Subject: Small indoor quadcopter for our toy range

Hello,

We sell radio-controlled toys under our own brand and want a palm-sized quadcopter with propeller guards. It is for children from eight up who are learning to fly in a living room. We expect to sell 100,000 a year.

It has to fit a box insert 135 x 135 mm and 36 mm high with everything fitted, and weigh no more than 32 g. We want six minutes in the air. It charges from the USB lead we already buy, which gives 4.2 V and 0.3 A through a two-pole plug of 1.25 mm pitch. A flat battery should be full in about half an hour. It flies from our existing 2.4 GHz handset.

Beginners hit walls. A bump at 1 m/s, which we count as 3 N on each guard that touches, must not push anything into the blades. The top must take a 50 N press from a thumb while the toy stands on a table. A parent should be able to change a damaged propeller or guard without tools, but reach the battery only with one. The pilot must be able to tell front from back across a dim room. EN 71 and EN IEC 62115 apply.

We are aiming at 6 euros ex works for the aircraft alone, without handset and lead.

Our contract maker moulds plastics and assembles by hand. Its tool room builds moulds with side slides but no lifters, and there is no soldering on its assembly line. Populated circuit boards and wired components come in finished.

Please send us a design we can take to tooling.

Regards,
Product manager, toys

---

**What the brief comes down to**

- Flight: four rotors must lift at most 32 g. I aim for 26 g and size the rotors to hover at 27.6 g, to leave a margin for the mouldings.
- Thumb: 50 N on the crown goes into four feet, 12.5 N each.
- Wall: 3 N on a guard, pushing inward toward the body.
- Charge: 0.3 A for half an hour is 150 mAh. Six minutes must come out of that.

**Lift within a 135 mm square**

1. *Four 46 mm propellers, 53 mm apart.* This leaves 7 mm between neighbouring discs. Propellers of 55 mm would need less power. With the same gaps, though, the craft would measure about 62 + 2 x 36.5 + 2 = 137 mm over its guards, which is too wide.

2. *Brushed coreless motors, 6 x 15 mm, direct drive.* Brushless motors need a three-phase driver each, and gears add four gear pairs and their shafts. The 6 euro aim rules out both. A brushed motor needs one transistor and one diode.
   - Hovering takes an estimated 0.36 mN m at 17,700 rpm. The motor gives 0.86 mN m/A x 0.5 A = 0.43 mN m continuously.
   - Full throttle takes about 0.6 mN m. At 0.75 A the motor gives 0.65 mN m.
   - The motor's own bronze bushes carry the propeller, so the airframe has no bearings.

3. *One 150 mAh lithium-polymer pouch, 27 x 17.5 x 6 mm.* At 1.4 A hovering it lasts 0.15 / 1.4 x 60 = 6.4 minutes. A 200 mAh cell would fly longer but take at least 40 minutes to charge. The cell is rated 25C, or 3.75 A, against 3.1 A at full throttle.

**Keeping it under 36 mm high**

4. *Motors sunk into pods that are also the feet.* From the motor's underside to the hub's top is 23.5 mm. Motors standing on the arms at the 16 mm seam would reach 39.5 mm. In the pods they start 7.6 mm above the table and the hubs end at 31.1 mm.

5. *Cell below, board above, between the pods.* The cell's floor is 5.4 mm off the table. A foam pad bridges the 2.2 mm between cell and board. The bare board lies 7.3 mm below the inside of the crown, which leaves room for its parts and some dent under a thumb.

6. *Two moulded shells, not a circuit board as frame.* A board reaching all four motors would be about 62 mm square, some four times the panel area of the small one. It would also leave the cell exposed.

**Shells that need no lifters**

7. *Black ABS, injection moulded, with walls of 0.9 to 1.0 mm.* The lower shell has the pods, cell bay and board posts, and opens in a straight pull. Its air notches and slots form where cavity and core meet. The upper shell has one slide on its left flank and one on its right, each of which makes six vents and the level hole in a lug. Shallow dimples mark its nose and tail.

8. *Four screws and four latches.* The screws go in from below, 22.9 mm from the centre, and keep the cell behind a tool. The arm ends lie 14.6 mm further out, where a latch on each cap holds them without four more screws. Its legs are 0.95 mm thick and about 4.95 mm long, and clear a 0.35 mm barb. With a rigid root the strain would be 1.5 x 0.95 x 0.35 / 4.95² = 2.0 %. A round elbow at the top shares the bend and lowers it.

9. *Motors held without screws.* Four ribs grip each 6.0 mm can at 5.9 mm, ledges carry it, and the cap closes above with 0.2 mm of end play.

**Guards for a wall**

10. *Open arcs, not rings.* Arcs of 32 mm radius keep 7.8 mm between blade tip and guard at the middle. Full rings of that radius would be 64 mm wide on rotors 53 mm apart, and would collide. Each arc spans 180° and ends in a 3.8 mm ball, 4 mm from its neighbour's. Arcs of 120° would leave gaps of about 33 mm, and a thin chair leg could reach the blades.

11. *PA6, on five spokes under the blades.* The spokes are ovals 1.6 mm wide and 2.2 mm high: stiff upward and narrow in the airstream. They pass at least 2 mm below the blades. If the middle spoke took all 3 N, its bending stress would be 3 x 8.3 / 0.76 = 33 MPa.
   - The outermost two spokes carry the balls. With only the inner three, the arc's ends would hang free for 28 mm, and 3 N there would stress the arc to about 68 MPa, too much for moist PA6, which yields at about 45 MPa.
   - Midway along the widest span between spokes, 3 N gives at most 3 x 28 / 4 / 0.71 = 30 MPa, and some 33 MPa nearer the thinner end.
   - The charging plug passes below the rear spokes.

12. *Clip-on, one shape for four places.* A ring fits the cap's spigot, a key sets the direction, and two loops catch on barbs. The outermost spokes pass through the loops' windows, so the guard's mould has a slide on each side to form the window below the spoke.

**Propellers a parent can change**

13. *PP, pressed on.* Three flats in the hub, 0.72 mm across, grip the 0.8 mm shaft. The shaft's end stops in a cone, so a thumb sets the height. There are two moulds, one per direction of rotation, and each runs in yellow and in black. Yellow goes at the front.

**Electronics and wires without a soldering iron**

14. *One two-layer FR4 board, 0.8 mm.* It carries controller, gyro, radio, motor drivers, lamps, switch and charging socket. Switch and socket share an opening at the tail. Lamps on separate wires would add joints, so they sit under the board, blue ahead and red behind, and four clear PC guides bring their light out through the floor.

15. *Plugs on all leads.* Each motor has two 0.6 mm leads, and the cell has two 0.7 mm leads per pole. The motor leads run up a duct in the pod, along the hollow arm and round a sleeve that keeps them off the shell screw. Their bow round it is the slack for plugging in.

**Making**

- Injection moulding: both shells (ABS), guards (PA6), light guides (PC), propellers (PP).
- Die cutting: the self-adhesive foam pad.
- Board house: the populated flight board.
- Bought: motors and cell with leads and plugs, and six thread-forming screws of one size, 1.4 x 5 mm.

**Assembly and service**

1. Push the motors into the lower shell, alternating in direction, with their leads folded up in the ducts.
2. Lay in the cell.
3. Lower the board, with its foam, and drive two screws.
4. Plug in motors and cell from above, and press the leads between their ribs.
5. Close the upper shell and drive four screws from below.
6. Press in the light guides from below.
7. Clip on the guards and press on the propellers.

Guards and propellers come off by hand, the propeller first, because the guard's ring sits under its blades. Motors and board are reached by pulling off the propellers, undoing four screws and lifting the latches. For the cell, the plugs and the board's two screws come out too.

**Check against the brief**

- 135 x 135 x 36 mm: met, at 119 x 119 x 32.1 mm over the guards.
- 32 g: not shown yet. I estimate 26 to 29 g with guards of about 1.1 g each; the first mouldings must be weighed.
- Six minutes: to be tested. The 6.4 minutes assume gentle hovering at 27.6 g and the cell's full capacity. At 29 g only 6.4 x (27.6 / 29)^1.5 = 5.9 minutes would be left, and the outermost spokes take a little more by standing in the airstream. If time falls short, shells and guards must get lighter, or the cell larger.
- Half-hour charge: missed, by a time to be tested. There is no slack: it holds only at the full 0.3 A, and the current drops toward the end. A smaller cell would eat into the six minutes, so may a charge take longer?
- Your USB lead: fit not shown. The socket is a Molex PicoBlade; does your plug match it, also in polarity?
- 3 N on a guard: to be tested, at the arcs' ends too. I estimate that the spokes reach the blades above 3.5 N at the arc's middle. An end has a neighbouring spoke on one side only and may give way sooner: its bending must be calculated, and the outermost spokes stiffened if they touch a blade at 3 N. A harder crash will push spokes into the blades, and the firmware must then cut the motors at the limit given below.
- 50 N on the crown: to be tested. The dent isn't worked out yet; if it reaches the board's parts, the crown needs ribs.
- Battery behind a tool: met.
- Guards and propellers changed without tools: met in layout; the forces are to be tested by hand.
- Front from back in a dim room: to be tested.
- Handset: to be tested with the firmware, which is separate work.
- EN 71 and EN IEC 62115: to be tested.
- Maker's limits: met. There are side slides only, and no soldering on the line.
- 6 euros: not costed; quotes for parts and assembly must settle it. Brushed direct drive, the small board, one guard mould and one screw size serve it.
- Tooling for 100,000 a year: not ready. The open points come first, and cavities for 400,000 guards and 200,000 propellers of each hand must be worked out.

Weak spots still open:

- The charging connector is rated for only about 30 matings, far fewer than a toy will see. It must give way to a sturdier one: can you change the lead's plug to suit?
- The blades are open from above, to a child's fingers and hair. Box and instructions must warn of it, and the firmware must stop all four motors when one draws over 1.2 A for 0.3 s. A running motor takes 0.75 A at full throttle, a blocked one up to 2.1 A. If an assessment under EN 71 finds this too little, the guards need bars over the blades.

design.py (build123d, millimetres) builds the pieces and their assembly, and ends with product, the parts list, where each made piece names the folder of its shop programs. Its other words: bodies: what moves as one, the first standing still; joins: how the copies of a body hold; joints: a tree, each at 0 in the pose drawn; holds_by: the pair that keeps a setting, or hand, or load; stops: copies that meet at the end of a range; cables: drawn only; order: each copy with the way it comes from, and how far; show: about six seconds of the product at work; yearly: how many are made in a year; spec: the ratings, loads, sizes and flows of such a product; drives: what moves each axis; balances: it walks, flies, swims or balances; tolerances: datums, sizes and fits that matter, by piece.

FILE: design.py
"""The nose points to -x, and the pod feet stand on z = 0."""
import math
from functools import cache
from itertools import accumulate

from build123d import *


# Rotor square
DIAGONAL = 75
ARM = DIAGONAL / 2
ROTORS = {"front left": 225, "front right": 135, "rear right": 45, "rear left": 315}  # bearing of each arm
BLADE_ANGLES = {"front left": -44, "front right": 40, "rear right": -35, "rear left": 43}
CLOCKWISE = ("front left", "rear right")  # propellers A; the others are B
ARMS = tuple(ROTORS.values())

# Both shells
SEAM = 16
WALL = 1.0
DRAFT = 1.5
WAIST, WAIST_R = 15.6, 13  # centre to the hollow of each flank, and its radius
FLANK_ANGLE = 34.5  # of the arms' sides, to the craft's axes
END_X = 17.6  # nose and tail faces
COLLAR_D = 11.2

# Upper shell
CROWN_Z, CROWN_R, CREASE_R = 23.7, 200, 1.5
RIM_Z, RIM_R = 17.3, 1
# A flank, from its middle out along an arm: rim (along, across the arm), crown edge (along, across), fullness (run, rise)
FLANK = [((11.0, 11.0), (3.4, 3.4), (0.20, 0.66)), ((14.8, 8.4), (6.2, 2.1), (0.24, 0.63)), ((19.7, 7.2), (12.5, 1.4), (0.32, 0.57)),
         ((26.0, 6.0), (22.0, 1.0), (0.40, 0.53)), ((32.0, 4.9), (31.0, 0.7), (0.42, 0.53)), ((39.0, 3.6), (39.0, 0.7), (0.42, 0.53))]
SHOULDER_Z, CAP_Z, SPIGOT_D, CAP_BLEND = 21.5, 23.8, 9.2, 0.3
CAP_HOLE = 4.8  # the propeller's hub runs in it
VISOR_W, VISOR_Z = 14.6, 18.1
HOOD_L, HOOD_W, HOOD_Z, EDGE_R = 8, 12, 20.3, 0.4
PORT_W, PORT_X = 4.8, 15.4  # notch for the switch's knob and the charging socket, whose mouth is flush with the tail
PORT_PLAY = 0.2  # round the socket's ears and the board's tail, where they pass through the wall
LUG_R, LUG_Z, LUG_HOLE, LUG_BLEND = 2.5, 18.4, 1.9, 0.5
VENT_X, VENT_PITCH, VENT_W, VENT_Z = 4.5, 2, 1.1, (18.3, 20.8)
DIMPLES = [(7.4, 1, 0, 0.7), (8.6, 3, 1.15, 0.7), (9.8, 5, 1.3, 0.8), (11.1, 6, 1.5, 0.9), (12.4, 6, 1.85, 1.0), (13.7, 6, 2.2, 1.2)]  # row: x, count, pitch, diameter
DIMPLE_BOW, DIMPLE_DEPTH, TAIL_ROWS = 24, 0.3, 4

# Latch loops on the caps, and clip loops on the guards
LATCH_W, LATCH_WINDOW, LATCH_Z = 5.8, 3.6, (12.4, 13.5, 19.4)  # lower edge, top of the bar, top of the legs
CLIP_W, CLIP_WINDOW, CLIP_Z = 6.4, 4.0, (17.2, 18.4, 23.6)
LATCH_T, LATCH_BARB = 0.95, 0.35  # going on, the ABS legs strain 1.1 % and their elbows 1.5 %; a fingernail lifts them off
CLIP_T, CLIP_BARB = 0.8, 0.4  # and the PA6 legs 1.2 %
LOOP_GAP, LOOP_CORNER = 0.1, 0.5
ELBOW_R, ELBOW_L = 0.4, 1.2  # each leg hangs from a round elbow, which bends with it
CATCH_PLAY = 0.1  # between bar and barb
LATCH_R = COLLAR_D / 2 + LOOP_GAP
LATCH_FREE_Z = LATCH_Z[2] - LATCH_T
LATCH_PARTING = LATCH_Z[0] + LOOP_CORNER + 0.1  # both faces of a leg lean the same way, so that its wall stays even

# Lower shell
STEPS, STEP_EDGE = [(24.3, 13.3), (21.5, 12.1)], 0.5  # belly: reach along an arm, underside
BAY_L, BAY_W, BAY_Z, BAY_R, BAY_EDGE = 30.2, 28.2, 5.4, 2.5, 1.4
NOSE_W, NOSE_Z, NOSE_R = 12.6, 6.2, 1.3
NOSE_LINE_Z, NOSE_STEP = 13, 0.1  # a fine step across the nose
POD_D, POD_NECK_Z, COLLAR_Z = (8.8, 9.4), 12.2, 14  # diameter at the foot and at the neck
POD_WALL = 0.9
DUCT_W, DUCT_REACH, DUCT_Z = 3.5, 6.6, 2.6
NOTCH_W, NOTCH_Z, NOTCH_R = 2.2, 4.4, 0.9
SLOT_AT, SLOT_W, SLOT_Z = 19.7, 1.3, 13.3  # slots in the belly's edge, which let the air in; the floor under the cell is shut
SCREW_AT, WELL_D = 22.9, 3.2
SLEEVE_D, SLEEVE_H, SLEEVE_PLAY = 5, 1.8, 0.15  # a sleeve round each shell screw takes the upper shell's boss and keeps the motor leads off it
LIP_REACH, LIP_T, LIP_H, LIP_PLAY = 31, 0.9, 0.7, 0.15
RIB_T, LEDGE_R = 0.9, 2.2
GUIDE_AT, GUIDE_Y, GUIDE_L, GUIDE_Z = 29, 1.2, 2, 17.4  # ribs that hold the motor leads in the arm and against the sleeve

# Thread-forming screws 1.4 x 5
SCREW_D, SCREW_L, HEAD_D, HEAD_H = 1.4, 5, 2.7, 1.15
PILOT_D, CLEAR_D, BOSS_D = 1.1, 1.6, 3.0

# Guards
RING_D, RING_PLAY = 12.4, 0.05
CLIP_R = RING_D / 2 + ELBOW_R
KEY_W, KEY_T, KEY_H = 1.6, 0.6, 1.2  # on the spigot's inboard side, under a notch in the ring: turned round, the guard stands too high to catch
GUARD_R, GUARD_Z, GUARD_SPAN = 32, 30.2, 180  # neighbouring guards end 4 mm apart
ARC_D, BALL_D, NECK_R = (2.4, 1.5), 3.8, 1.6  # the arc in its middle and at its ends
SPOKE_W, SPOKE_H, SPOKE_D = 1.6, 2.2, 1.5  # an upright oval under the blades, round where it meets the arc
SPOKE_ANGLE, BLEND_R = 39.5, 0.7  # of the spokes beside the middle one; two more run through the clips' windows to the balls
ROOT_W, ROOT_L = 3.4, 2.2  # each spoke flares into the ring
SPOKE, SPOKE_BENDS = [(5.4, 22.65), (27.7, 21.7), (30.2, 30), (GUARD_R, GUARD_Z)], (7, 1.6)  # centre line (radius, height), and its bend radii

# Propellers, heights from the underside of the hub
PROP_D = 46
HUB_D, HUB_H, DOME_H, BLADE_BLEND = 4.2, 7.5, 2.4, 0.3
HUB_BORE, HUB_GRIP = 0.95, 0.72  # three flats in the bore crush on the motor's 0.8 mm shaft
HUB_SEAT, HUB_VENT = 6.5, 0.5  # the shaft's end stops in a cone at this height, under the hole in the dome
PLANFORM = [(0.9, 1.7), (3.5, 2.7), (8, 3.55), (14.5, 4.15), (19, 3.75), (21.8, 2.4)]  # radius, half chord
BLADE = [(0.7, 2.2, 5.1, 2.6, 1.0), (6.5, 3.7, 5.3, 2.4, 0.9), (12.2, 4.4, 5.1, 2.4, 0.85), (17.9, 4.3, 4.8, 2.8, 0.85), (23.6, 3.2, 4.4, 3.5, 0.8)]  # radius, half width, leading and trailing height, thickness
CAMBER = 0.35
BLADE_EDGE = 0.55  # blades and their edges are thick enough to fill

# Coreless motors 6 x 15
MOTOR_D, MOTOR_L, SHAFT_D, SHAFT_L = 6, 15, 0.8, 7.5
MOTOR_GRIP, MOTOR_PLAY = 0.1, 0.2  # tight between the pod's ribs; free in the cap, across and endwise
MOTOR_Z = CAP_Z - WALL - MOTOR_PLAY - MOTOR_L
PROP_Z = MOTOR_Z + MOTOR_L + SHAFT_L - HUB_SEAT  # pushed home by a thumb, the hub stands 0.4 above the motor's bush

# Cell, foam, board, plugs and leads
CELL = (27, 17.5, 6)  # pouch size 601725 with its protection board and tape; it has 1 mm to swell under the board's parts
CELL_STEP, CELL_PLAY = (4, 1), 0.25
CELL_Z = BAY_Z + WALL
FOAM, FOAM_R, FOAM_SQUEEZED = (17, 6.5, 3), 1, 2.2
FOAM_X = 3
BOARD_Z, BOARD_T = CELL_Z + CELL[2] + FOAM_SQUEEZED, 0.8
BOARD_TOP = BOARD_Z + BOARD_T
BOARD_L, BOARD_W = 26.6, 27.6
TAB_W, TAB_REACH = 6.6, 17.8  # corner tabs under the motor sockets
TAIL_W = 9.6
REST_X, POST_Y, PIN_Y, PIN_D, PIN_HOLE = 4.2, 11.5, 12, 1.1, 1.3
POSTS = [(-REST_X, POST_Y), (0, -POST_Y)]  # the antenna lies beside the first
RESTS = [(REST_X, 1), (REST_X, -1), (-REST_X, -1)]  # x, side
PINS = [(REST_X, -PIN_Y), (-REST_X, -PIN_Y)]
# Charging socket, PicoBlade 53261; the lead's 51021 plug stands 1.1 out of its mouth, clear of hood and knob
CHARGE_SOCKET, CHARGE_PITCH = (4.2, 4.25, 3.4), 1.25
CHARGE_EARS, EARS_BACK = (2.8, 7.65, 2), 0.4  # the two soldered nails, and how far behind the mouth they end
# Sockets for motors (2 ways) and cell (4 ways), Pico-EZmate 78171, which take their plugs from above
SOCKET_L, SOCKET_H, SOCKET_PITCH, SOCKET_SIDES = 4.5, 1.55, 1.2, 1.8
SOCKET_AT, CELL_SOCKET_X, PLUG_GRIP = 14.7, -10.2, 0.04
SWITCH_X, SWITCH, SWITCH_TRAVEL, SWITCH_PEG = 14.05, (2.6, 6.7, 1.4), 1.5, (0.33, 1.5)  # MSK-12C02
LEAD_D, CELL_LEAD_D = 0.6, 0.7
LEAD_Z, PLUG_Z = SEAM + 0.8, BOARD_TOP + 0.8

# Light guides, from the lamps under the board's corners out through the bay's floor
LAMP_AT, LAMP_Z = 15.2, BOARD_Z - 1.3  # the guide's top stands 0.4 under its LED
LAMP_D, LAMP_GRIP, LAMP_PLAY, LAMP_OUT = 2, 0.1, 0.1, 2.2  # its six ribs are tight in the hole, and the rod between them is free
LAMP_HEAD, LAMP_BOSS_D = (3, 1), 3.8  # the head bears on a boss under the floor, which takes a push from outside
LAMP_SEAT_Z = BAY_Z - LAMP_OUT + LAMP_HEAD[1]

UP = (Align.CENTER, Align.CENTER, Align.MIN)
OUT = (Align.MIN, Align.CENTER, Align.MIN)


def on_arm(bearing, along, across=0, z=0):
    """A place along an arm, with x pointing outward."""
    return Rot(0, 0, bearing) * Pos(along, across, z)


PODS = [on_arm(a, ARM) for a in ARMS]


def turned(points):
    """A solid about z from its (radius, height) outline."""
    with BuildPart() as solid:
        with BuildSketch(Plane.XZ):
            Polygon(*points, align=None)
        revolve(axis=Axis.Z)
    return solid.part


def drafted(outline, z0, z1, draft=DRAFT):
    """An outline at z0, drawn to z1 and narrowing on the way."""
    with BuildPart() as solid:
        with BuildSketch(Plane.XY.offset(z0)):
            add(outline)
        extrude(amount=abs(z1 - z0), dir=(0, 0, z1 - z0), taper=draft)
    return solid.part


def rectangle(length, width, radius=0):
    with BuildSketch() as sketch:
        RectangleRounded(length, width, radius) if radius else Rectangle(length, width)
    return sketch.sketch


def tub(length, width, radius, z0, z1, edge):
    """A drafted box from z0 to z1, with round corners and round edges at z1."""
    with BuildPart() as box:
        add(drafted(rectangle(length, width, radius), z0, z1))
        fillet(box.edges().group_by(Axis.Z)[-1 if z1 > z0 else 0], edge)
    return box.part


@cache
def plan(inset=0, reach=ARM):
    """The X that both shells share at the seam, with its arms cut off at reach."""
    slope = math.radians(FLANK_ANGLE)
    corner = WAIST + WAIST_R - (WAIST_R + inset) / math.cos(slope)
    x = (reach * math.sqrt(2) - corner) / (1 + math.tan(slope))
    side = [(x, reach * math.sqrt(2) - x), (0, corner), (-x, reach * math.sqrt(2) - x)]
    with BuildSketch() as sketch:
        Polygon(*[Vector(p).rotate(Axis.Z, 90 * k) for k in range(4) for p in side], align=None)
        fillet(sketch.vertices().sort_by_distance((0, 0, 0))[:4], WAIST_R + inset)
    return sketch.sketch


@cache
def flank(inset=0):
    """The hollow surface that falls from the crown to the rim on the +y side."""
    rows = []
    for rim, crown, (run, rise) in FLANK:
        low = on_arm(45, *rim, RIM_Z).position
        high = on_arm(45, *crown, CROWN_Z - crown[0] ** 2 / (2 * CROWN_R)).position
        bend = Vector(low.X + run * (high.X - low.X), low.Y + run * (high.Y - low.Y), low.Z + rise * (high.Z - low.Z))
        rows.append([low * (1 - t) ** 2 + bend * 2 * t * (1 - t) + high * t ** 2 for t in (-0.16, 0.16, 0.5, 0.82, 1.14)])
    rows = [[Vector(-p.X, p.Y, p.Z) for p in row] for row in rows[:0:-1]] + rows
    steps = [0, *accumulate((b[2] - a[2]).length for a, b in zip(rows, rows[1:]))]
    lines = [Edge.make_spline(list(points), parameters=steps) for points in zip(*rows)]
    if inset:
        outer, steps = flank(), list(range(21))
        spots = [[(outer.position_at(u / 20, v / 4), outer.normal_at(u / 20, v / 4)) for u in steps] for v in range(5)]
        lines = [Edge.make_spline([p - n * math.copysign(inset, n.Z) for p, n in row], parameters=steps) for row in spots]
    return Shell.make_loft([Wire([line]) for line in lines]).face()


@cache
def over_flank(inset, with_lug):
    """The room over the flank on the +y side, round the axle lug that blends into it."""
    slope, foot = math.radians(17), SEAM - 2
    with BuildPart() as room:
        add(Solid.extrude(flank(inset), (0, 0, 12)))
        if with_lug:
            for y, r in ((WAIST + 3, LUG_R - 0.35 - inset), (WAIST - 6, LUG_R + 0.8 - inset)):
                with BuildSketch(Plane.XZ.offset(-y)):
                    with BuildLine():
                        x, z = r * math.cos(slope), LUG_Z + r * math.sin(slope)
                        toe = x + (z - foot) * math.tan(slope)
                        ThreePointArc((x, z), (0, LUG_Z + r), (-x, z))
                        Polyline((x, z), (toe, foot), (-toe, foot), (-x, z))
                    make_face()
            loft(ruled=True, mode=Mode.SUBTRACT)
            if not inset:
                fillet(room.edges(Select.NEW).filter_by(lambda e: flank().distance_to(e @ 0.5) < 0.01), LUG_BLEND)
    return room.part


@cache
def upper_skin(inset=0):
    """The upper shell as a full body; with an inset, the room that far inside it, which runs past the seam."""
    base = SEAM - 2 * inset
    lean = (SEAM - base) * math.tan(math.radians(DRAFT))
    with BuildPart() as skin:
        add(drafted(plan(inset - lean), base, CROWN_Z + 1))
        with Locations((0, 0, CROWN_Z - CROWN_R)):
            Sphere(CROWN_R - inset, rotation=(90, 0, 0), mode=Mode.INTERSECT)
        for k in range(4):
            add(over_flank(inset, with_lug=k % 2 == 0).rotate(Axis.Z, 90 * k), mode=Mode.SUBTRACT)
        if not inset:
            fillet([e for e in skin.faces().filter_by(GeomType.SPHERE).edges() if e.length > 10], CREASE_R)
            fillet([e for e in skin.edges() if e.length > 3 and abs((e @ 0.5).Z - RIM_Z) < 0.5], RIM_R)
        for end, width, z in ((-1, VISOR_W, VISOR_Z), (1, HOOD_W, HOOD_Z)):
            add(Pos(end * (END_X - HOOD_L / 2), 0) * tub(HOOD_L - 2 * (inset - lean), width - 2 * inset, 0.6, base, z - inset, EDGE_R))
        r, spigot = COLLAR_D / 2 - inset, SPIGOT_D / 2 - inset
        cap = turned([(0, base), (r, base), (r - 0.14, SHOULDER_Z - inset), (spigot, SHOULDER_Z - inset), (spigot - 0.02, CAP_Z - inset - 0.2), (spigot - 0.2, CAP_Z - inset), (0, CAP_Z - inset)]
                     if inset < WALL else [(0, base), (r, base), (r - 0.15, SHOULDER_Z - WALL), (0, SHOULDER_Z - WALL)])
        add([pod * cap for pod in PODS])
        if not inset:
            fillet(skin.edges(Select.NEW).filter_by(lambda e: (e @ 0.5).Z > SEAM), CAP_BLEND)
    return skin.part


def vent_slides(side):
    """What the side core forms in one flank: six vents and the hole in the lug."""
    with BuildPart() as cores:
        with BuildSketch(Plane.XZ.offset(WAIST - 5)):
            with Locations(*[(s * (VENT_X + k * VENT_PITCH), sum(VENT_Z) / 2) for s in (1, -1) for k in range(3)]):
                RectangleRounded(VENT_W, VENT_Z[1] - VENT_Z[0], 0.3)
            with Locations((0, LUG_Z)):
                Circle(LUG_HOLE / 2)
        extrude(amount=10)
    return cores.part.rotate(Axis.Z, 90 + 90 * side)


def dimples(rows):
    """Pins that sink the field of dimples into the flank on the +y side."""
    pins = []
    for y, count, pitch, d in rows:
        for k in range(count):
            x = (k - (count - 1) / 2) * pitch
            point, normal = flank().find_intersection_points(Axis((x, y + x * x / DIMPLE_BOW, 0), (0, 0, 1)))[0]
            floor = Plane(point - Vector(0, 0, DIMPLE_DEPTH / abs(normal.Z)), z_dir=normal * math.copysign(1, normal.Z))
            pins.append(Solid.extrude(Face(Wire.make_circle(d / 2, floor)), (0, 0, 3)))
    return pins


def loop(radius, thick, width, window, bottom, bar, top, parting):
    """A catch loop on the +x side of a pod: two flat legs that hang from elbows, and a bar that is bent to the pod's round."""
    slope, under, knee = math.tan(math.radians(0.6)), top - thick, window / 2 - 0.1
    ridge = thick + (under - parting) * slope
    with BuildSketch(Plane.XZ) as leg:
        Polygon(((under - bottom) * slope, bottom + 0.25), (0.25, bottom), (ridge - (parting - bottom) * slope, bottom), (ridge, parting),
                (ridge - (top - parting) * slope, top), (-ELBOW_L, top), (-ELBOW_L, under), (0, under), align=None)
        fillet(vertices().sort_by_distance((0, under))[0], ELBOW_R)
        fillet(vertices().sort_by_distance((thick, top))[0], 2 * ELBOW_R)
    sections = [Pos(math.sqrt(radius ** 2 - y ** 2), y) * leg.face().moved(Plane.XZ.location) for y in (-knee, 0, knee)]
    with BuildPart() as band:
        loft(sections)
        for side, section in ((-1, sections[0]), (1, sections[2])):
            extrude(section, width, dir=(0, side, 0))
        with BuildSketch(Plane.YZ):
            legs = [(width / 2 - (parting - bottom) * slope, bottom), (width / 2, parting), (width / 2, top + 1)]
            opening = [(window / 2, bar), (window / 2 + (top + 1 - bar) * slope, top + 1)]
            for side, mode in ((legs, Mode.ADD), (opening, Mode.SUBTRACT)):
                Polygon(*side, *[(-y, h) for y, h in side[::-1]], align=None, mode=mode)
            fillet(vertices().group_by(Axis.Y)[0], LOOP_CORNER)
        extrude(amount=2 * radius, mode=Mode.INTERSECT)
    return band.part


def barb(reach, width, z, height, pad=None):
    """A catch on the +x side of a collar: flat underneath, with a ramp above; pad: the height from which an upright pad leads up to it."""
    with BuildPart() as catch:
        root, face = COLLAR_D / 2 - 0.3, COLLAR_D / 2 + 0.05
        add(turned([*([(root, pad), (face, pad), (face, z)] if pad else [(root, z)]), (reach, z), (reach, z + 0.4), (root, z + height)]))
        Box(2 * reach, width, z + height, align=OUT, mode=Mode.INTERSECT)
    return catch.part


def latch_relief():
    """Slots in the cap behind the latch's legs, which let them bend."""
    with BuildPart() as slots:
        with Locations(*[(0, s * (LATCH_W + LATCH_WINDOW) / 4, SEAM - 2) for s in (1, -1)]):
            Box(LATCH_R, (LATCH_W - LATCH_WINDOW) / 2, LATCH_FREE_Z - SEAM + 2, align=OUT)
    return slots.part


def port(z0, z1, width=PORT_W):
    """An opening in the tail."""
    with BuildPart() as notch:
        with Locations((PORT_X, 0, z0)):
            Box(5, width, z1 - z0, align=OUT)
    return notch.part


def ear_port():
    """The upper shell's tail closes over the charging socket's ears."""
    return port(SEAM - 1, BOARD_TOP + CHARGE_EARS[2] + PORT_PLAY, CHARGE_EARS[1] + 2 * PORT_PLAY)


def lower_ports():
    """The knob's notch, and the ledges that carry the board's tail."""
    return [port(BOARD_Z - SWITCH[2], SEAM + 1), port(BOARD_Z, SEAM + 1, TAIL_W + 2 * PORT_PLAY)]


@cache
def make_upper_shell():
    with BuildPart() as shell:
        add(upper_skin())
        add(upper_skin(WALL), mode=Mode.SUBTRACT)
        add([vent_slides(side) for side in (1, -1)], mode=Mode.SUBTRACT)
        add([pin.rotate(Axis.Z, 90) for pin in dimples(DIMPLES)] + [pin.rotate(Axis.Z, -90) for pin in dimples(DIMPLES[:TAIL_ROWS])], mode=Mode.SUBTRACT)
        add([port(SEAM - 1, CROWN_Z), ear_port()], mode=Mode.SUBTRACT)
        # Each cap: a seat for the motor's top with a lead-in
        seat, top = (MOTOR_D + MOTOR_PLAY) / 2, CAP_Z - WALL
        bore = turned([(0, SEAM), (seat + 0.5, SEAM), (seat + 0.5, SHOULDER_Z - WALL), (seat + 0.02, SHOULDER_Z - WALL + 0.5), (seat, top), (CAP_HOLE / 2, top), (CAP_HOLE / 2, CAP_Z + 1), (0, CAP_Z + 1)])
        add([pod * bore for pod in PODS], mode=Mode.SUBTRACT)
        add([pod * latch_relief() for pod in PODS], mode=Mode.SUBTRACT)
        latch = loop(LATCH_R, LATCH_T, LATCH_W, LATCH_WINDOW, *LATCH_Z, LATCH_PARTING)
        catch = barb(CLIP_R + CLIP_BARB, CLIP_WINDOW - 0.4, CLIP_Z[1] + CATCH_PLAY, 2.8, SEAM)
        add([pod * feature for pod in PODS for feature in (latch, Rot(0, 0, 90) * catch, Rot(0, 0, -90) * catch, guard_key())])
        # Screw bosses under the ridge of each arm
        boss = turned([(PILOT_D / 2 + 0.2, SEAM), (BOSS_D / 2, SEAM), (BOSS_D / 2 + 0.1, SEAM + 5.7), (0, SEAM + 5.7), (0, SEAM + SCREW_L), (PILOT_D / 2 - 0.04, SEAM + SCREW_L), (PILOT_D / 2, SEAM + 0.4)])
        add([on_arm(a, SCREW_AT) * boss for a in ARMS])
    return shell.part


@cache
def pod_skin(inset=0):
    """One motor pod with its collar and wire duct."""
    thin, top = inset * POD_WALL / WALL, SEAM + 2 * inset
    foot, neck, collar = POD_D[0] / 2 - thin, POD_D[1] / 2 - thin, COLLAR_D / 2 - inset
    with BuildPart() as pod:
        add(turned([(0, inset), (foot - 0.4, inset), (foot, inset + 0.5), (neck, POD_NECK_Z + inset / 2), (neck + 0.2, POD_NECK_Z + inset / 2), (collar, COLLAR_Z + inset / 2), (collar + inset / 20, top), (0, top)]))
        duct = Pos(-(DUCT_REACH - inset) / 2, 0) * rectangle(DUCT_REACH - inset, DUCT_W - 2 * thin, 0.9 - inset * 0.6)
        add(drafted(duct, SEAM - WALL / 2 + 2.5 * inset, DUCT_Z + inset, 0.6))
    return pod.part


def belly_step(inset, lean, reach, top, z):
    """One step of the belly, with round corners and lower edges outside."""
    with BuildPart() as step:
        add(drafted(plan(inset - lean, reach - inset), top, z + inset))
        if not inset:
            corners = step.edges().filter_by(lambda e: abs((e % 0.5).Z) > 0.9).sort_by_distance((0, 0, z))[-2 * len(ARMS):]
            fillet(step.edges().group_by(Axis.Z)[0] + corners, STEP_EDGE)
    return step.part


@cache
def lower_skin(inset=0):
    """The lower shell as a full body; with an inset, the room that far inside it, which runs past the seam."""
    top = SEAM + 2 * inset
    lean = (top - SEAM) * math.tan(math.radians(DRAFT))
    grow = 2 * (lean - inset)
    with BuildPart() as skin:
        for reach, z in STEPS:
            add(belly_step(inset, lean, reach, top, z))
        if inset < WALL:
            add(drafted(plan(inset - lean), top, SEAM - WALL + inset))
        add(tub(BAY_L + grow, BAY_W + grow, BAY_R - inset, top, BAY_Z + inset, BAY_EDGE - inset))
        add(tub(2 * END_X + grow, NOSE_W + grow, NOSE_R - 0.6 * inset, top, NOSE_Z + inset, NOSE_R - 0.4 - 0.5 * inset))
        if not inset:
            add(Pos(HOOD_L / 2 - END_X - NOSE_STEP, 0) * drafted(rectangle(HOOD_L, NOSE_W + 2 * NOSE_STEP, NOSE_R), SEAM, NOSE_LINE_Z))
        well = drafted(well_outline(inset), BAY_Z + 6, SEAM - WALL + inset if inset < WALL else top + 1, 1)
        add([on_arm(a, SCREW_AT) * well for a in ARMS], mode=Mode.SUBTRACT)
        add([pod * pod_skin(inset) for pod in PODS])
    return skin.part


def well_outline(inset):
    """The recess for a shell screw's head, open toward the pod."""
    with BuildSketch() as sketch:
        with Locations((2, 0)):
            SlotCenterToCenter(4, WELL_D + 2 * inset)
    return sketch.sketch


def lower_windows():
    """Air notches in the pod feet and slots in the belly's edge."""
    with BuildPart() as notch:
        with BuildSketch(Plane.YZ.offset(POD_D[0] / 2 - POD_WALL - 0.6)):
            Trapezoid(NOTCH_W + 0.1, NOTCH_Z + 1, 89, align=(Align.CENTER, Align.MIN))
            fillet(vertices().group_by(Axis.Y)[-1], NOTCH_R)
        extrude(amount=3)
    with BuildPart() as slot:
        with Locations(*[(SLOT_AT, s * 7, BAY_Z + 5) for s in (1, -1)]):
            Box(SLOT_W, 3.6, SLOT_Z - BAY_Z - 5, align=UP)
    return [pod * Rot(0, 0, a) * Pos(0, 0, -1) * notch.part for pod in PODS for a in (-90, 0, 90)] + [Rot(0, 0, a) * slot.part for a in ARMS]


def motor_rib():
    """One of four ribs that carry a motor on their ledges and grip its can with straight, flat faces."""
    grip, wall = (MOTOR_D - MOTOR_GRIP) / 2, POD_D[0] / 2 - POD_WALL / 2
    with BuildPart() as rib:
        with BuildSketch(Plane.XZ):
            Polygon((LEDGE_R - 0.1, WALL - 0.2), (wall - 0.3, WALL - 0.2), (wall + 0.2, POD_NECK_Z), (wall + 0.7, COLLAR_Z - 0.4), (grip + 0.5, COLLAR_Z - 0.4),
                    (grip, COLLAR_Z - 1.4), (grip, MOTOR_Z), (LEDGE_R, MOTOR_Z), align=None)
        extrude(amount=RIB_T, both=True)
        add(drafted(rectangle(COLLAR_D, RIB_T + 0.2), 0, SEAM, 0.5), mode=Mode.INTERSECT)
    return rib.part


def lips():
    """Lips along the arms, which locate the upper shell and fence the motor leads."""
    with BuildPart() as lip:
        with BuildSketch(Plane.XY.offset(SEAM - WALL / 2)):
            add(plan(WALL + LIP_PLAY, LIP_REACH))
            add(plan(WALL + LIP_PLAY + LIP_T), mode=Mode.SUBTRACT)
            Rectangle(2 * STEPS[0][0], 2 * STEPS[0][0], rotation=45, mode=Mode.SUBTRACT)
        extrude(amount=LIP_H + WALL / 2)
        chamfer(lip.edges().group_by(Axis.Z)[-1], 0.25)
    return lip.part


@cache
def make_lower_shell():
    with BuildPart() as shell:
        add(lower_skin())
        add(lower_skin(WALL), mode=Mode.SUBTRACT)
        add(lower_windows(), mode=Mode.SUBTRACT)
        add(lower_ports(), mode=Mode.SUBTRACT)
        # Seats for the light guides, with their lead-in from below
        seat = turned([(0, LAMP_SEAT_Z), (LAMP_BOSS_D / 2, LAMP_SEAT_Z), (LAMP_BOSS_D / 2 + 0.05, BAY_Z + WALL / 2), (0, BAY_Z + WALL / 2)])
        add([on_arm(a, LAMP_AT) * seat for a in ARMS])
        with Locations(*[on_arm(a, LAMP_AT, 0, LAMP_SEAT_Z) * Rot(180, 0, 0) for a in ARMS]):
            CounterSinkHole(LAMP_D / 2, LAMP_D / 2 + 0.15, 3 * WALL, 90)
        catch = barb(LATCH_R + LATCH_BARB, LATCH_WINDOW - 0.4, LATCH_Z[1] + CATCH_PLAY, SEAM - LATCH_Z[1] - CATCH_PLAY)
        rib = motor_rib()
        add([pod * feature for pod in PODS for feature in (catch, *(Rot(0, 0, a) * rib for a in ARMS))])
        add(lips())
        # The motor leads' way: between each screw's sleeve and a rib beside it, then between two ribs
        inner, outer, top = BOSS_D / 2 + SLEEVE_PLAY, SLEEVE_D / 2, SEAM + SLEEVE_H
        sleeve = turned([(inner, SEAM - 0.2), (outer, SEAM - 0.2), (outer - 0.03, top), (inner + 0.3, top), (inner, top - 0.5)])
        jaw = drafted(rectangle(GUIDE_L, RIB_T + 0.1), STEPS[0][1] + WALL - 0.2, GUIDE_Z, 0.6)
        guide = drafted(rectangle(GUIDE_L, RIB_T + 0.1), SEAM - WALL / 2, GUIDE_Z)
        add([on_arm(a, SCREW_AT) * feature for a in ARMS for feature in (sleeve, Pos(-0.2, outer + 2 * LEAD_D + (RIB_T + 0.1) / 2) * jaw)])
        add([on_arm(a, GUIDE_AT, s * GUIDE_Y) * guide for a in ARMS for s in (1, -1)])
        # Posts for the board's screws, and ribs that carry the board and fence the cell
        floor, side = CELL_Z - 0.2, CELL[1] / 2 + CELL_PLAY
        post = turned([(0, floor), (BOSS_D / 2 + 0.15, floor), (BOSS_D / 2, BOARD_Z), (PILOT_D / 2 + 0.2, BOARD_Z), (PILOT_D / 2, BOARD_Z - 0.4), (PILOT_D / 2 - 0.04, BOARD_Z - SCREW_L), (0, BOARD_Z - SCREW_L)])
        add([Pos(*at) * post for at in POSTS])
        reach = BAY_W / 2 - 0.6
        add([Pos(x, s * (side + reach) / 2) * drafted(rectangle(PIN_D + 0.25, reach - side), floor, BOARD_Z, 0.5) for x, s in RESTS])
        add([Pos(x, math.copysign(side + reach, y) / 2) * drafted(rectangle(RIB_T + 0.1, reach - side), floor, BOARD_Z - SCREW_L - 0.2, 0.5) for x, y in POSTS])
        add([Pos(*at) * turned([(0, BOARD_Z), (PIN_D / 2, BOARD_Z), (PIN_D / 2, BOARD_TOP + 0.2), (PIN_D / 2 - 0.3, BOARD_TOP + 0.6), (0, BOARD_TOP + 0.6)]) for at in PINS])
        with Locations(*[on_arm(a, SCREW_AT, 0, SEAM) for a in ARMS]):
            Hole(CLEAR_D / 2, 2 * WALL)
    return shell.part


def spoke_line():
    """The centre line of a spoke, in the XZ plane: level from the ring, then up to the arc."""
    with BuildLine(Plane.XZ) as line:
        FilletPolyline(*SPOKE, radius=SPOKE_BENDS)
    return line.wire()


def spoke():
    """One spoke: a flared root, an oval run under the blades, and a bend that tapers up to the arc."""
    level, bend, rise, *neck = spoke_line().order_edges()

    def section(edge, t, width, height):
        way = edge % t
        return Wire([Edge.make_ellipse(height / 2, width / 2, Plane(edge @ t, x_dir=way.cross(Vector(0, -1, 0)), z_dir=way))])

    root = ROOT_L / level.length
    with BuildPart() as rod:
        add(Solid.make_loft([section(level, root * t, SPOKE_W + (ROOT_W - SPOKE_W) * (1 - t) ** 2, SPOKE_H) for t in (0, 0.5, 1)]))
        add(Solid.make_loft([section(level, t, SPOKE_W, SPOKE_H) for t in (root, 1)]))
        tapers = [(bend, k / 6, 0.8 * (k / 6) ** 2) for k in range(7)]
        for run in (tapers, [tapers[-1], (rise, 1, 1)]):
            add(Solid.make_loft([section(edge, t, SPOKE_W + (SPOKE_D - SPOKE_W) * f, SPOKE_H + (SPOKE_D - SPOKE_H) * f) for edge, t, f in run]))
        add(Solid.sweep(Face(section(rise, 1, SPOKE_D, SPOKE_D)), Wire(neck)))
    return rod.part


def guard_key(play=0):
    """The key on the -x side of a cap's spigot; with play, its notch in the guard's ring."""
    with BuildPart() as key:
        for z, lean in ((SHOULDER_Z - 0.2, 0), (SHOULDER_Z + KEY_H + play, 0.1)):
            with BuildSketch(Plane.XY.offset(z)), Locations((-SPIGOT_D / 2, 0)):
                RectangleRounded(2 * (KEY_T + play) - lean, KEY_W + 2 * play - lean, 0.3)
        loft(ruled=True)
    return key.part


@cache
def make_guard():
    with BuildPart() as guard:
        stations = [k / 7 - 1 for k in range(15)]
        for t in stations:
            with BuildSketch(Plane.XZ.rotated((0, 0, t * GUARD_SPAN / 2))):
                with Locations(Location((GUARD_R, GUARD_Z), -90)):
                    Circle((ARC_D[0] + (ARC_D[1] - ARC_D[0]) * t * t) / 2)
        loft()
        with Locations((0, 0, GUARD_Z)), PolarLocations(GUARD_R, 2, -GUARD_SPAN / 2, GUARD_SPAN, endpoint=True):
            Sphere(BALL_D / 2)
        fillet(guard.edges().filter_by(GeomType.BSPLINE).filter_by(lambda e: e.length < BALL_D * math.pi), NECK_R)
        rod = spoke()
        add([rod.rotate(Axis.Z, a) for a in (-GUARD_SPAN / 2, -SPOKE_ANGLE, 0, SPOKE_ANGLE, GUARD_SPAN / 2)])
        seams = guard.edges().filter_by(GeomType.BSPLINE).filter_by(lambda e: e.length < 2 * math.pi * SPOKE_D)
        fillet([seams.sort_by_distance(on_arm(a, GUARD_R - 1, 0, GUARD_Z).position)[0] for a in (-SPOKE_ANGLE, 0, SPOKE_ANGLE)], BLEND_R)
        bore = SPIGOT_D / 2 + RING_PLAY
        add(turned([(bore + 0.3, SHOULDER_Z), (RING_D / 2, SHOULDER_Z), (RING_D / 2, CAP_Z + 0.1), (bore, CAP_Z + 0.1), (bore, SHOULDER_Z + 0.3)]))
        add(guard_key(LOOP_GAP), mode=Mode.SUBTRACT)
        clip = loop(CLIP_R, CLIP_T, CLIP_W, CLIP_WINDOW, *CLIP_Z, SPOKE[0][1])
        add([Rot(0, 0, a) * clip for a in (90, -90)])
    return guard.part


def blade_line(row, lift=0, edge=0):
    """Trailing edge, middle and leading edge of a blade's section, for a propeller that turns anticlockwise."""
    x, half, lead, trail, _ = row
    return [(x, -half, trail + edge), (x, 0, (lead + trail) / 2 + CAMBER * half / 4 + lift), (x, half, lead + edge)]


def blade():
    with BuildPart() as wing:
        sections = []
        for row in BLADE:
            upper, lower = (blade_line(row, s * row[4] / 2, s * BLADE_EDGE / 2) for s in (1, -1))
            sections.append(Face(Wire([Edge.make_three_point_arc(*upper), Edge.make_line(upper[2], lower[2]), Edge.make_three_point_arc(*lower[::-1]), Edge.make_line(lower[0], upper[0])])))
        loft(sections)
        with BuildSketch():
            with BuildLine():
                Spline(*PLANFORM, (PROP_D / 2, 0), *[(x, -y) for x, y in PLANFORM[::-1]])
                Line(PLANFORM[0], (PLANFORM[0][0], -PLANFORM[0][1]))
            make_face()
        extrude(amount=HUB_H, dir=(0, 0, 1), mode=Mode.INTERSECT)
    return wing.part


def hub_bore():
    """The bore with its lead-in, its three flats, the seat for the shaft's end and the hole in the dome."""
    r, vent = HUB_BORE / 2, HUB_VENT / 2
    with BuildPart() as bore:
        add(turned([(0, 0), (r, 0), (r, HUB_SEAT - r + vent), (vent, HUB_SEAT), (vent, HUB_H - 0.3), (vent + 0.1, HUB_H), (0, HUB_H)]))
        with BuildSketch():
            RegularPolygon(HUB_GRIP / 2, 3, major_radius=False)
        extrude(amount=HUB_H, mode=Mode.INTERSECT)
        Cone(r + 0.15, vent, 0.8, align=UP)
    return bore.part


@cache
def make_propeller_b():
    with BuildPart() as propeller:
        with BuildSketch(Plane.YZ):
            with BuildLine():
                r, tip = HUB_D / 2, HUB_BORE / 2 + 0.05
                Polyline((r, HUB_H - DOME_H), (r, 2.1), (r - 0.05, 0.2), (r - 0.25, 0), (0, 0), (0, HUB_H), (tip, HUB_H))
                TangentArc((r, HUB_H - DOME_H), (tip, HUB_H), tangent=(-0.1, 1))
            make_face()
        revolve(axis=Axis.Z)
        wing = blade()
        add([wing, wing.rotate(Axis.Z, 180)])
        fillet(propeller.edges(Select.NEW).filter_by(lambda e: e.length > BLADE_EDGE * 1.5), BLADE_BLEND)
        add(hub_bore(), mode=Mode.SUBTRACT)
    return propeller.part


@cache
def make_propeller_a():
    with BuildPart() as propeller:
        add(make_propeller_b().mirror(Plane.XZ))
    return propeller.part


def make_motor_stator():
    """Can, end cap, magnet on its tube and two sintered bushes."""
    can, bush = MOTOR_D / 2, SHAFT_D / 2 + 0.03
    with BuildPart() as stator:
        with BuildSketch(Plane.XZ):
            Polygon((0, 0), (can - 0.2, 0), (can, 0.2), (can, MOTOR_L - 0.3), (can - 0.3, MOTOR_L), (1.1, MOTOR_L), (1.1, MOTOR_L + 0.6), (bush, MOTOR_L + 0.6),
                    (bush, MOTOR_L - 1), (0.6, MOTOR_L - 1), (0.6, 5.2), (bush, 5.2), (bush, 4.1), (1.1, 4.1), (1.1, 4.9), (1.9, 4.9), (1.9, MOTOR_L - 1.4),
                    (1.1, MOTOR_L - 1.4), (1.1, MOTOR_L - 0.3), (can - 0.3, MOTOR_L - 0.3), (can - 0.3, 1.2), (bush, 1.2), (bush, 0.7), (0, 0.7), align=None)
        revolve(axis=Axis.Z)
        with Locations((0, 0.85, 1.2), (0, -0.85, 1.2)):  # brushes
            Box(3, 0.2, 1.1, align=UP)
    return stator.part


def make_motor_rotor():
    """Shaft, commutator and cup winding."""
    shaft, top = SHAFT_D / 2, MOTOR_L + SHAFT_L
    with BuildPart() as rotor:
        with BuildSketch(Plane.XZ):
            Polygon((0, 0.72), (shaft, 0.72), (shaft, 1.4), (0.7, 1.4), (0.7, 2.9), (2.5, 2.9), (2.5, MOTOR_L - 1.2), (2.1, MOTOR_L - 1.2), (2.1, 4), (shaft, 4),
                    (shaft, top - 0.15), (shaft - 0.15, top), (0, top), align=None)
        revolve(axis=Axis.Z)
    return rotor.part


def make_cell():
    """Pouch cell 601725, with the taped step over its tabs and protection at the -x end."""
    with BuildPart() as cell:
        Box(*CELL, align=UP)
        fillet(cell.edges(), 0.9)
        with Locations((-CELL[0] / 2, 0, CELL[2] - CELL_STEP[1])):
            Box(CELL_STEP[0], CELL[1], CELL_STEP[1], align=OUT, mode=Mode.SUBTRACT)
    return cell.part


def make_light_guide():
    """A clear rod whose frosted head glows all round; the corners of a hexagon stand out of it as crush ribs."""
    r, rib, head, tip = (LAMP_D - LAMP_PLAY) / 2, (LAMP_D + LAMP_GRIP) / 2, LAMP_HEAD[0] / 2, BAY_Z - LAMP_OUT
    with BuildPart() as guide:
        with BuildSketch(Plane.XY.offset(LAMP_SEAT_Z)):
            RegularPolygon(rib, 6)
        extrude(amount=CELL_Z - LAMP_SEAT_Z)
        extrude(faces().sort_by(Axis.Z)[-1], amount=0.6, taper=15)  # lead-in
        with BuildSketch(Plane.XZ):
            Polygon((0, tip), (head - 0.05, tip), (head, LAMP_SEAT_Z), (r, LAMP_SEAT_Z), (r - 0.09, LAMP_Z), (0, LAMP_Z), align=None)
            fillet(vertices().sort_by_distance((head, tip))[0], 0.5)
        revolve(axis=Axis.Z)
    return guide.part


def make_foam_pad():
    with BuildPart() as pad:
        with BuildSketch():
            RectangleRounded(FOAM[0], FOAM[1], FOAM_R)
        extrude(amount=FOAM[2])
    return pad.part


MOTOR_SOCKETS = [on_arm(a, SOCKET_AT, 0, BOARD_TOP) for a in ARMS]
CELL_SOCKET = on_arm(180, -CELL_SOCKET_X, 0, BOARD_TOP)
SWITCH_PEGS = [(SWITCH_X + SWITCH_PEG[0], s * SWITCH_PEG[1]) for s in (1, -1)]


@cache
def board_outline():
    with BuildSketch() as outline:
        Rectangle(BOARD_L, BOARD_W)
        Rectangle(2 * TAB_REACH, 2 * TAB_REACH, rotation=45, mode=Mode.INTERSECT)
        for bearing in (45, -45):
            Rectangle(2 * TAB_REACH, TAB_W, rotation=bearing)
        Rectangle(END_X, TAIL_W, align=(Align.MIN, Align.CENTER))
        fillet(outline.vertices(), 0.8)
    return outline.sketch


def make_flight_board():
    """The bare board."""
    with BuildPart() as board:
        extrude(board_outline(), BOARD_T)
        for places, d in ((POSTS, CLEAR_D), (PINS, PIN_HOLE), (SWITCH_PEGS, 0.9)):
            with Locations(*places):
                Hole(d / 2)
    return board.part


def make_charging_socket():
    """Right-angle PicoBlade header, with its mouth at the origin and facing +x."""
    depth, width, height = CHARGE_SOCKET
    back = (Align.MAX, Align.CENTER, Align.MIN)
    with BuildPart() as socket:
        Box(*CHARGE_SOCKET, align=back)
        with Locations((-EARS_BACK, 0)):
            Box(*CHARGE_EARS, align=back)
        with Locations((0, 0, 0.5)):
            Box(depth - 1, width - 1, height - 1, align=back, mode=Mode.SUBTRACT)
            Box(depth - 1, 1, height, align=back, mode=Mode.SUBTRACT)  # keyway
        for s in (1, -1):
            with Locations((-depth, s * CHARGE_PITCH / 2)):  # solder tail
                Box(1, 0.3, 0.3, align=back)
            with Locations((1 - depth, s * CHARGE_PITCH / 2, height / 2)):  # pin
                Box(2.2, 0.3, 0.3, align=OUT)
    return socket.part


def socket(ways):
    """Pico-EZmate header; the leads leave toward +x."""
    width = ways * SOCKET_PITCH + SOCKET_SIDES
    with BuildPart() as header:
        Box(SOCKET_L, width, SOCKET_H, align=UP)
        with Locations((0, 0, 0.25)):
            Box(SOCKET_L - 1, width - 1, SOCKET_H, align=UP, mode=Mode.SUBTRACT)
            Box(SOCKET_L, ways * SOCKET_PITCH, SOCKET_H, align=OUT, mode=Mode.SUBTRACT)
    return header.part


def plug(ways):
    """Pico-EZmate housing in its socket's coordinates, keyed by its nose."""
    with BuildPart() as housing:
        with Locations((0, 0, 0.25)):
            Box(SOCKET_L - 1, ways * SOCKET_PITCH + SOCKET_SIDES - 1 + PLUG_GRIP, SOCKET_H - 0.25, align=UP)
            Box(SOCKET_L / 2, ways * SOCKET_PITCH, SOCKET_H - 0.25, align=OUT)
    return housing.part


def make_motor_socket():
    return socket(2)


def make_motor_plug():
    return plug(2)


def make_cell_socket():
    return socket(4)


def make_cell_plug():
    return plug(4)


def make_switch_body():
    """Slide switch MSK-12C02, hanging from z = 0."""
    with BuildPart() as body:
        with Locations((0.3, 0, -SWITCH[2] / 2)):
            Box(*SWITCH)
            Box(1.6, 3 + SWITCH_TRAVEL, 0.9, mode=Mode.SUBTRACT)
            Box(2, 1.4 + SWITCH_TRAVEL, 0.9, align=(Align.MIN, Align.CENTER, Align.CENTER), mode=Mode.SUBTRACT)
        with Locations(*[(x - SWITCH_X, y) for x, y in SWITCH_PEGS]):
            Cylinder(0.4, 0.5, align=UP)
    return body.part


def make_switch_slider():
    with BuildPart() as slider:
        with Locations((0.3, 0, -SWITCH[2] / 2)):
            Box(1.5, 3, 0.8)
            Box(SWITCH[0] / 2 + 2.5, 1.3, 0.8, align=(Align.MIN, Align.CENTER, Align.CENTER))
    return slider.part


def make_screw():
    with BuildPart() as screw:
        with BuildSketch(Plane.XZ):
            Polygon((0, -SCREW_L), (0.15, -SCREW_L), (SCREW_D / 2, 1.1 - SCREW_L), (SCREW_D / 2, 0), (HEAD_D / 2, 0), (HEAD_D / 2, 0.65), (0.95, HEAD_H), (0, HEAD_H), align=None)
        revolve(axis=Axis.Z)
        with Locations((0, 0, HEAD_H)):
            for turn in (0, 90):
                Box(1.4, 0.35, 1.2, rotation=(0, 0, turn), mode=Mode.SUBTRACT)
    return screw.part


def at_rotor(name, z):
    return Location(on_arm(ROTORS[name], ARM, 0, z).position, (0, 0, BLADE_ANGLES[name]))

if __name__ == "__main__":
    stator, rotor, screw = make_motor_stator(), make_motor_rotor(), make_screw()
    assembly = Compound(children=[
        Location() * make_lower_shell(),  # Lower shell-1
        Location() * make_upper_shell(),  # Upper shell-1
        *[pod * make_guard() for pod in PODS],  # Guard
        at_rotor("front left", PROP_Z) * make_propeller_a(),  # Yellow propeller A-1
        at_rotor("front right", PROP_Z) * make_propeller_b(),  # Yellow propeller B-1
        at_rotor("rear right", PROP_Z) * make_propeller_a(),  # Black propeller A-1
        at_rotor("rear left", PROP_Z) * make_propeller_b(),  # Black propeller B-1
        *[pod * Pos(0, 0, MOTOR_Z) * stator for pod in PODS[::2]],  # Motor A stator
        *[pod * Pos(0, 0, MOTOR_Z) * rotor for pod in PODS[::2]],  # Motor A rotor
        *[pod * Pos(0, 0, MOTOR_Z) * stator for pod in PODS[1::2]],  # Motor B stator
        *[pod * Pos(0, 0, MOTOR_Z) * rotor for pod in PODS[1::2]],  # Motor B rotor
        Pos(0, 0, CELL_Z) * make_cell(),  # Cell-1
        Pos(FOAM_X, 0, BOARD_Z - FOAM[2]) * make_foam_pad(),  # Foam pad-1
        Pos(0, 0, BOARD_Z) * make_flight_board(),  # Flight board-1
        *[on_arm(a, LAMP_AT) * make_light_guide() for a in ARMS],  # Light guide
        *[at * make_motor_socket() for at in MOTOR_SOCKETS],  # Motor socket
        *[at * make_motor_plug() for at in MOTOR_SOCKETS],  # Motor plug
        Pos(END_X, 0, BOARD_TOP) * make_charging_socket(),  # Charging socket-1
        CELL_SOCKET * make_cell_socket(),  # Cell socket-1
        CELL_SOCKET * make_cell_plug(),  # Cell plug-1
        Pos(SWITCH_X, 0, BOARD_Z) * make_switch_body(),  # Power switch-1
        Pos(SWITCH_X, -SWITCH_TRAVEL / 2, BOARD_Z) * make_switch_slider(),  # Switch slider-1
        *[Pos(*at, BOARD_TOP) * screw for at in POSTS],  # Board screw
        *[on_arm(a, SCREW_AT, 0, SEAM - WALL) * Rot(180, 0, 0) * screw for a in ARMS],  # Shell screw
    ])


def motor_lead(bearing, side, colour):
    """From the motor's end cap up the pod's duct, along the arm and round the screw's sleeve to the plug; that bow is its slack for plugging in."""
    bend, pair, low = 1.9, side * LEAD_D / 2, MOTOR_Z - 0.6
    duct = ARM - 0.9 - 2 * bend
    bow, back = SLEEVE_D / 2 + LEAD_D, 2.4  # radii of the pair's middle: round the sleeve, and back to the arm's centre line
    turn = math.acos(back / (bow + back))
    reach = (bow + back) * math.sin(turn)
    way = [(ARM - 0.9, pair, MOTOR_Z, 0, 0, -1), (ARM - 0.9, pair, low, 0, 0, -1), (duct + bend, pair, low - bend, -1, 0, 0), (duct, pair, low, 0, 0, 1),
           (duct, pair, LEAD_Z - bend, 0, 0, 1), (duct - bend, pair, LEAD_Z, -1, 0, 0), (SCREW_AT + reach, pair, LEAD_Z, -1, 0, 0),
           *[(SCREW_AT + (bow + pair) * math.sin(a), (bow + pair) * math.cos(a), LEAD_Z, -math.cos(a), math.sin(a), 0) for a in (turn, 0, -turn)],
           (SOCKET_AT + SOCKET_L / 2, side * SOCKET_PITCH / 2, PLUG_Z, -1, 0, 0)]
    return {"d": LEAD_D, "finish": f"{colour} plastic", "through": [["airframe", list(on_arm(bearing, *p[:3]).position), list(on_arm(bearing, *p[3:]).position)] for p in way]}


def cell_lead(side, k, colour):
    """From a corner of the cell across its step and round the board's front edge to the plug, with 6 mm of slack; two leads to a pole."""
    bend, x, y = 2.2, -BOARD_L / 2, side * (k + 0.5) * SOCKET_PITCH
    turn, low = bend + (1 - k) * (CELL_LEAD_D + 0.1), PLUG_Z - 2 * bend
    way = [([x + turn, side * (CELL[1] / 2 - 1), low], [0, -side, 0]), ([x + turn, y + side * turn, low], [0, -side, 0]), ([x, y, low], [-1, 0, 0]),
           ([x - bend, y, low + bend], [0, 0, 1]), ([x, y, PLUG_Z], [1, 0, 0]), ([CELL_SOCKET_X - SOCKET_L / 2, y, PLUG_Z], [1, 0, 0])]
    return {"d": CELL_LEAD_D, "finish": f"{colour} plastic", "through": [["airframe", *point] for point in way]}


def copies(name, count=4):
    return [f"{name}-{k + 1}" for k in range(count)]


PROPELLERS = ["Yellow propeller A-1", "Yellow propeller B-1", "Black propeller A-1", "Black propeller B-1"]
STATORS, ARMATURES = ([f"Motor {sense} {part}-{k}" for k in (1, 2) for sense in "AB"] for part in ("stator", "rotor"))
MOTOR = "coreless DC motor 0615, 3.7 V, 40000 rpm, 2 ohm, 0.75 A under load, shaft 0.8 x 7.5"
MOTOR_A, MOTOR_B = f"{MOTOR}, clockwise", f"{MOTOR}, anticlockwise"
SLIDE_SWITCH = "slide switch MSK-12C02, 12 V 50 mA, 2.5 mm knob"
SOLDERED = [*copies("Motor socket"), "Charging socket-1", "Cell socket-1"]
ABOVE, BELOW = [0, 0, 1], [0, 0, -1]


FLIGHT = [(0.8, (1, 1, 1, 1)), (1.2, (4, 4, 4, 4)), (1.2, (3, 3, 4, 4)), (1.2, (4, 3, 4, 3)), (0.8, (1, 1, 1, 1))]


def flight():
    return [{"move": {f"{name} rotor": (-360 if name in CLOCKWISE else 360) * sum(turns[k] for _, turns in FLIGHT[:step + 1]) for k, name in enumerate(ROTORS)}, "seconds": seconds, "steady": True}
            for step, (seconds, _) in enumerate(FLIGHT)]


product = {
    "name": "Mini quadcopter",
    "yearly": 100000,
    "balances": True,
    "pieces": {
        "Lower shell": {"folder": "lower_shell", "material": "ABS", "finish": "black plastic"},
        "Upper shell": {"folder": "upper_shell", "material": "ABS", "finish": "black plastic"},
        "Guard": {"folder": "guard", "material": "PA6", "finish": "black plastic"},
        "Yellow propeller A": {"folder": "propeller_a", "material": "PP", "finish": "#ffbe14 plastic"},
        "Yellow propeller B": {"folder": "propeller_b", "material": "PP", "finish": "#ffbe14 plastic"},
        "Black propeller A": {"folder": "propeller_a", "material": "PP", "finish": "black plastic"},
        "Black propeller B": {"folder": "propeller_b", "material": "PP", "finish": "black plastic"},
        "Light guide": {"folder": "light_guide", "material": "PC", "finish": "clear"},
        "Flight board": {"folder": "flight_board", "material": "FR4", "finish": "#17663a plastic"},
        "Foam pad": {"folder": "foam_pad", "material": "foam", "finish": "dark grey foam"},
        "Motor A stator": {"bought": MOTOR_A, "material": "steel", "finish": "nickel", "grams": 1.45},
        "Motor A rotor": {"bought": MOTOR_A, "material": "steel", "finish": "steel", "grams": 0.35},
        "Motor B stator": {"bought": MOTOR_B, "material": "steel", "finish": "nickel", "grams": 1.45},
        "Motor B rotor": {"bought": MOTOR_B, "material": "steel", "finish": "steel", "grams": 0.35},
        "Cell": {"bought": "lithium-polymer pouch cell 601725, 3.7 V 150 mAh 25C, with protection circuit (4.25 V, 2.5 V, 6 A) and PTC fuse, 27 x 17.5 x 6 over all", "material": "aluminium laminate", "finish": "aluminium", "grams": 4.4},
        "Charging socket": {"bought": "Molex PicoBlade 53261-0271 header, 1.25 mm, 2 pins, 1 A", "material": "PA6", "finish": "white plastic", "grams": 0.1},
        "Motor socket": {"bought": "Molex Pico-EZmate 78171-0002 header, 1.2 mm, 2 pins, 3 A", "material": "PA6", "finish": "black plastic", "grams": 0.03},
        "Motor plug": {"bought": "Molex Pico-EZmate 78172-0002 plug, 1.2 mm, 2 pins, 3 A", "material": "PA6", "finish": "white plastic", "grams": 0.03},
        "Cell socket": {"bought": "Molex Pico-EZmate 78171-0004 header, 1.2 mm, 4 pins of 2 A, 4 A a pole", "material": "PA6", "finish": "black plastic", "grams": 0.05},
        "Cell plug": {"bought": "Molex Pico-EZmate 78172-0004 plug, 1.2 mm, 4 pins of 2 A, 4 A a pole", "material": "PA6", "finish": "white plastic", "grams": 0.05},
        "Power switch": {"bought": SLIDE_SWITCH, "material": "steel", "finish": "nickel", "grams": 0.06},
        "Switch slider": {"bought": SLIDE_SWITCH, "material": "PA6", "finish": "black plastic", "grams": 0.01},
        "Board screw": {"bought": "TAPPING 1.4x5"},
        "Shell screw": {"bought": "TAPPING 1.4x5"},
    },
    "bodies": {"airframe": ["Lower shell-1"], **{f"{name} propeller": [PROPELLERS[k], ARMATURES[k]] for k, name in enumerate(ROTORS)}, "slider": ["Switch slider-1"]},
    "joins": [
        ["Upper shell-1", "Lower shell-1", "snap"],
        *[[guard, "Upper shell-1", "snap"] for guard in copies("Guard")],
        *[[stator, "Lower shell-1", "press"] for stator in STATORS],
        *[[guide, "Lower shell-1", "press"] for guide in copies("Light guide")],
        *[[propeller, rotor, "press"] for propeller, rotor in zip(PROPELLERS, ARMATURES)],
        *[[part, "Flight board-1", "solder"] for part in (*SOLDERED, "Power switch-1")],
        # The plugs hold by their makers' friction locks and come out by hand
        *[[*pair, "press"] for pair in zip(copies("Motor plug"), copies("Motor socket"))],
        ["Cell plug-1", "Cell socket-1", "press"],
        ["Foam pad-1", "Flight board-1", "glue"],  # the foam is self-adhesive
    ],
    "joints": [
        *[{"name": f"{name} rotor", "type": "hinge", "on": "airframe", "moves": f"{name} propeller", "at": list(at_rotor(name, PROP_Z).position), "axis": ABOVE} for name in ROTORS],
        {"name": "power", "type": "slide", "on": "airframe", "moves": "slider", "at": [SWITCH_X, 0, BOARD_Z - SWITCH[2] / 2], "axis": [0, 1, 0], "range": [0, SWITCH_TRAVEL], "holds_by": ["Switch slider-1", "Power switch-1"]},
    ],
    "stops": [{"joint": "power", "at": at, "between": ["Switch slider-1", "Power switch-1"]} for at in (0, SWITCH_TRAVEL)],
    # Direct drive: 0.86 mN m an ampere, 0.5 A lasting and 0.75 A at full throttle; the speed is that without load. Blocked, a motor gives 1.6 mN m until it is cut.
    # As calculated, a hovering propeller lifts 6.9 g at 17700 rpm and takes 0.36 mN m; at full throttle on a fresh cell, 12 g at 23300 rpm and 0.6 mN m.
    # So thrust is 1.75 times the weight, and 150 mAh last 6 minutes. Each motor is driven one way only.
    "drives": [{"joint": f"{name} rotor", "by": [STATORS[k], ARMATURES[k]], "rated": 0.0004, "peak": 0.0006, "speed": 40000 * 6, "brake": False} for k, name in enumerate(ROTORS)],
    # Rails
    #   VCELL  3.7 V (3.0 to 4.2), from the built-in cell by four 0.7 mm leads and J5 (4 A); 1.4 A hovering, 3.1 A at full throttle.
    #          All of it returns through the shunt R19. The controller reads that at every pulse, and ramps the pulse widths so that the sum stays under 3.2 A (the cell gives 3.75)
    #   CHARGE 4.2 V, 0.3 A for the stated 30 minutes, by J6 and the resettable fuse F1. As in toys of this kind, the USB lead holds the charger and its lamp (lit until the cell is full),
    #          so nothing heats the cell in the shut shell. Q6 closes this circuit only while the switch is off
    #   VBAT   VCELL behind the P-MOSFET Q5, which the slide switch SW1 turns on: switching off cuts the motors and the logic
    #   +2V8   from the regulator U4, 40 mA: controller U1, gyro and accelerometer U2 (I2C), 2.4 GHz radio U3 (SPI)
    # Loads
    #   front left, front right, rear right, rear left motor: low-side MOSFETs Q1 to Q4 (5.7 A) with flywheel diodes D1 to D4, sockets J1 to J4 (3 A), two 0.6 mm leads each;
    #          0.75 A running, 2.1 A at most when blocked. Their pulses are staggered, so R19 shows each one: over 1.2 A for 0.3 s cuts all four, after 3 J or 4 K in that motor
    #   lamps D5 to D8, blue ahead and red behind, on the board over the light guides; the rotors have no brakes or encoders
    # The controller's firmware, the transmitter and the USB lead are left out
    "cables": [
        *[motor_lead(bearing, side, colour) for name, bearing in ROTORS.items() for side, colour in zip((-1, 1), ("red", "blue") if name in CLOCKWISE else ("white", "black"))],
        *[cell_lead(side, k, colour) for side, colour in ((-1, "red"), (1, "black")) for k in (0, 1)],
    ],
    "order": [
        {"put": ["Lower shell-1"]},
        # Each motor goes in with its leads folded up along the can, in the duct, which clocks it. They lie out over the pod, and the cell's over the nose, until the board is in
        *[{"put": [stator, rotor], "from": ABOVE, "travel": 12} for stator, rotor in zip(STATORS, ARMATURES)],
        {"put": ["Cell-1"], "from": ABOVE, "travel": 14},
        {"group": "electronics", "steps": [
            {"put": ["Flight board-1"]},
            {"put": SOLDERED, "from": ABOVE, "travel": 5},
            {"put": ["Power switch-1", "Switch slider-1"], "from": BELOW, "travel": 5},
            {"put": ["Foam pad-1"], "from": BELOW, "travel": 5}]},
        {"put": ["@electronics"], "from": ABOVE, "travel": 12},
        {"put": copies("Board screw", 2), "from": ABOVE, "travel": 8},
        {"put": copies("Motor plug"), "from": ABOVE, "travel": 3},  # then each pair of leads is pressed down between its ribs
        {"put": ["Cell plug-1"], "from": ABOVE, "travel": 3},
        {"put": ["Upper shell-1"], "from": ABOVE, "travel": 20},
        {"put": copies("Shell screw"), "from": BELOW, "travel": 16},
        {"put": copies("Light guide"), "from": BELOW, "travel": 14},
        {"put": copies("Guard"), "from": ABOVE, "travel": 16},
        {"put": PROPELLERS, "from": ABOVE, "travel": 10},
    ],
    "tolerances": {"Lower shell": {"features": [{"at": list(on_arm(a, LAMP_AT, 0, BAY_Z).position), "size": [-0.045, 0.045]} for a in ARMS]}},  # the light guides' seats, in the usual band for mouldings
    "show": [{"move": {"power": SWITCH_TRAVEL}, "seconds": 0.5}, {"light": True, "seconds": 0.4}, *flight()],
    # Loads: a thumb on the crown, and one guard's half of a bump against a wall at 1 m/s; the spokes stay under the blades up to 3.5 N
    "spec": {"size": [None, None, 30], "grams": 26, "volts": 3.7, "watts": 5, "run_hours": 0.1, "loads": [
        {"on": "Upper shell-1", "newtons": 50, "way": BELOW, "at": [0, 0, CROWN_Z]},
        {"on": "Guard-1", "newtons": 3, "way": list(on_arm(ARMS[0], -1).position), "at": list(on_arm(ARMS[0], ARM + GUARD_R, 0, GUARD_Z).position)}]},
}
